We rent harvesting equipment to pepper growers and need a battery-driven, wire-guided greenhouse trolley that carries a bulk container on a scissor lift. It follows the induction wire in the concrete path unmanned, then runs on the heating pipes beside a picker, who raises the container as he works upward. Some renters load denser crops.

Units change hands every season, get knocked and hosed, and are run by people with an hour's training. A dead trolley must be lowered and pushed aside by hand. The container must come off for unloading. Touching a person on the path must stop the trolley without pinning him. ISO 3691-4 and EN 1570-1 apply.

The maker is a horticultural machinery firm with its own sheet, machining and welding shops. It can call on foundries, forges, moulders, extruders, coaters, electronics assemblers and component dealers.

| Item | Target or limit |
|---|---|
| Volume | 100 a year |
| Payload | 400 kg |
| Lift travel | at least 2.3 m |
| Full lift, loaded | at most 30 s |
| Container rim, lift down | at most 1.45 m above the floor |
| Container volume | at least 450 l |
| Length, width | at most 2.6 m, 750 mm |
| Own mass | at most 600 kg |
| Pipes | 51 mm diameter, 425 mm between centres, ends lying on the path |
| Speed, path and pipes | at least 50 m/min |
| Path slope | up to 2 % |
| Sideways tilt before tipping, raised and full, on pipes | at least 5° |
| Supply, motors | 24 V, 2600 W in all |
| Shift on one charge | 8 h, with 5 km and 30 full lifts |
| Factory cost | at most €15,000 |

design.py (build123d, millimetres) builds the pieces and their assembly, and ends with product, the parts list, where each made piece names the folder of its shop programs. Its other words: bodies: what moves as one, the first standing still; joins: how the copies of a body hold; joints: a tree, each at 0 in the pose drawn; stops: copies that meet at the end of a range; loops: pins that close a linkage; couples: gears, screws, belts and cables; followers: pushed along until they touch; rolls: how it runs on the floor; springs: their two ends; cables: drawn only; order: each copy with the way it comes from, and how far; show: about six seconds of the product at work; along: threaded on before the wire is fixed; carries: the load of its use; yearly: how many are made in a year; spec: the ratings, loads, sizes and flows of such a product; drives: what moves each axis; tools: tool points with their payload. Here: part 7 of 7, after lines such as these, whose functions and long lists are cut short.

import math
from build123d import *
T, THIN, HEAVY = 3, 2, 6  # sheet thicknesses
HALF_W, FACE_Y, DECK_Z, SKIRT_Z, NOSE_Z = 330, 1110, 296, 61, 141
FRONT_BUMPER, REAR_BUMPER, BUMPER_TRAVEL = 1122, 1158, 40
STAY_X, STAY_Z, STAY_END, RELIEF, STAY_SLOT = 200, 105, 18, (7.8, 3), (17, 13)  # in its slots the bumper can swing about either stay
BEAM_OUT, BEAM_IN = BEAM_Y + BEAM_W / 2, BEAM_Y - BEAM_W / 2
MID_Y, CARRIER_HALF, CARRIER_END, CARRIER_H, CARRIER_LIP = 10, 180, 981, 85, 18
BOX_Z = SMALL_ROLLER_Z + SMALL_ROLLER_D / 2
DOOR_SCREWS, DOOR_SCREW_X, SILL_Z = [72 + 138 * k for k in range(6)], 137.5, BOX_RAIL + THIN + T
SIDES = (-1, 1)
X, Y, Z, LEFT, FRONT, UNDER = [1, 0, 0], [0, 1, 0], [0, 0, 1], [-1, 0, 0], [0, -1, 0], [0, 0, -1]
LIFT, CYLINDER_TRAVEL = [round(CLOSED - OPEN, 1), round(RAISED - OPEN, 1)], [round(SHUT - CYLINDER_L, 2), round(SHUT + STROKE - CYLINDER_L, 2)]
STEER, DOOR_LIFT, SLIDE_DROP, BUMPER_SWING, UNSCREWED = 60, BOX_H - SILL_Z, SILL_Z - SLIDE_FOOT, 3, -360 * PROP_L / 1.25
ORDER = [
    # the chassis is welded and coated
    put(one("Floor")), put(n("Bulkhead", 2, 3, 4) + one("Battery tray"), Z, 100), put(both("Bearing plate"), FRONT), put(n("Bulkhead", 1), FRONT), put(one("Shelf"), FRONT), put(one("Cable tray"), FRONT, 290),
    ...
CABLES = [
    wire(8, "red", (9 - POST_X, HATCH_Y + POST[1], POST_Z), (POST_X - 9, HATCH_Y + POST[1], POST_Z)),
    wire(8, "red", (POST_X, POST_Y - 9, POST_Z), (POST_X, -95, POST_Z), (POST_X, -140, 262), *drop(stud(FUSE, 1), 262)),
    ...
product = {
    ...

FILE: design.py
    "stops": [
        {"joint": "lift", "at": LIFT[0], "between": ["Rest pad-1", "Lower outer arm-1"]},
        {"joint": "prop", "at": 0, "between": ["Prop bolt-1", "Prop bar-1"]},
        {"joint": "prop bar", "at": 0, "between": ["Prop bar-1", "Prop boss-1"]},
        {"joint": "bumper.slide", "at": 0, "between": ["Bumper bar-1", "Bumper beam-2"]},
        {"joint": "bumper.slide", "at": BUMPER_TRAVEL, "between": ["Rear stay-1", "Bumper beam-2"]},
        {"joint": "footboard", "at": -90, "between": ["Footboard-1", "Rear console shell-1"]},
        {"joint": "footboard", "at": 0, "between": ["Footboard-1", "Footboard magnet-1"]},
        {"joint": "container", "at": 0, "between": ["Rail lip-1", "Locator-1"]},
        {"joint": "door", "at": 0, "between": ["Door-1", "Container floor-1"]},
        {"joint": "rear slide", "at": SLIDE_DROP, "between": ["Rear slide-1", "Container floor-1"]},
    ],
    "springs": [{"copy": f"Bumper spring-{k}", "from": ["chassis", [s * STAY_X, BEAM_OUT, STAY_Z]], "to": ["bumper", [s * STAY_X, REAR_BUMPER - T, STAY_Z]]} for k, s in enumerate(SIDES, 1)],
    "drives": [
        # 1.5 N m x 16 x 25/15, less the losses; 120 rpm is 60 m/min on the rail rollers, and the controller allows 55 m/min on concrete
        {"joint": "travel", "by": ["Drive motor-1", "Drive shaft-1"], "rated": 30, "peak": 95, "speed": 720, "brake": True},
        {"joint": "steer", "by": ["Steering motor-1", "Steering shaft-1"], "rated": 70, "peak": 120, "speed": 30, "brake": True},  # the worm holds it
        # The cylinder and the starting ram share their oil; the ram pushes for the first 4.7 degrees, where the cylinder alone would need up to 53 kN.
        # The rating is their least moment about the fixed pivot, less 5 % friction, at 200 bar and at the relief's 220: that is where the ram's stroke ends.
        {"joint": "lift", "by": ["Cylinder barrel-1", "Cylinder rod-1"], "rated": 19300, "peak": 21200, "speed": 2.4, "brake": True},
    ],
    "tools": [{"on": "Container floor-1", "at": [0, MID_Y, round(BOX_Z + SILL_Z, 1)], "payload_kg": 400}],
    "carries": [{"on": ["Container floor-1"], "newtons": 3920}],
    # On concrete the free wheel slips on the axle only in bends; in the crop the four steel rollers run on the pipes instead
    "rolls": {"along": FRONT, "wheels": [["travel", "Drive tyre-1"], ["travel", "Free tyre-1"], ["left roller", "Bogie wheel-1"], ["right roller", "Bogie wheel-2"]], "driven_by": "travel"},
    "cables": CABLES,
    "order": ORDER,
    "show": [
        {"move": {"lift": LIFT[0]}, "seconds": 0.8},
        {"move": {"travel": -360}, "seconds": 1.2},
        {"move": {"steer": 35}, "seconds": 0.5},
        {"move": {"steer": 0}, "seconds": 0.5},
        {"move": {"lift": LIFT[1]}, "seconds": 2},
        {"move": {"lift": 0}, "seconds": 1.5},
        {"move": {"plunger": 5}, "seconds": 0.2},
        {"move": {"door": 300}, "seconds": 0.6},
        {"move": {"plunger": 0}, "seconds": 0.2},
    ],
    "spec": {"size": [2 * HALF_W, FRONT_BUMPER + REAR_BUMPER, None], "grams": 495000, "volts": 24, "watts": 2600, "run_hours": 8},
}
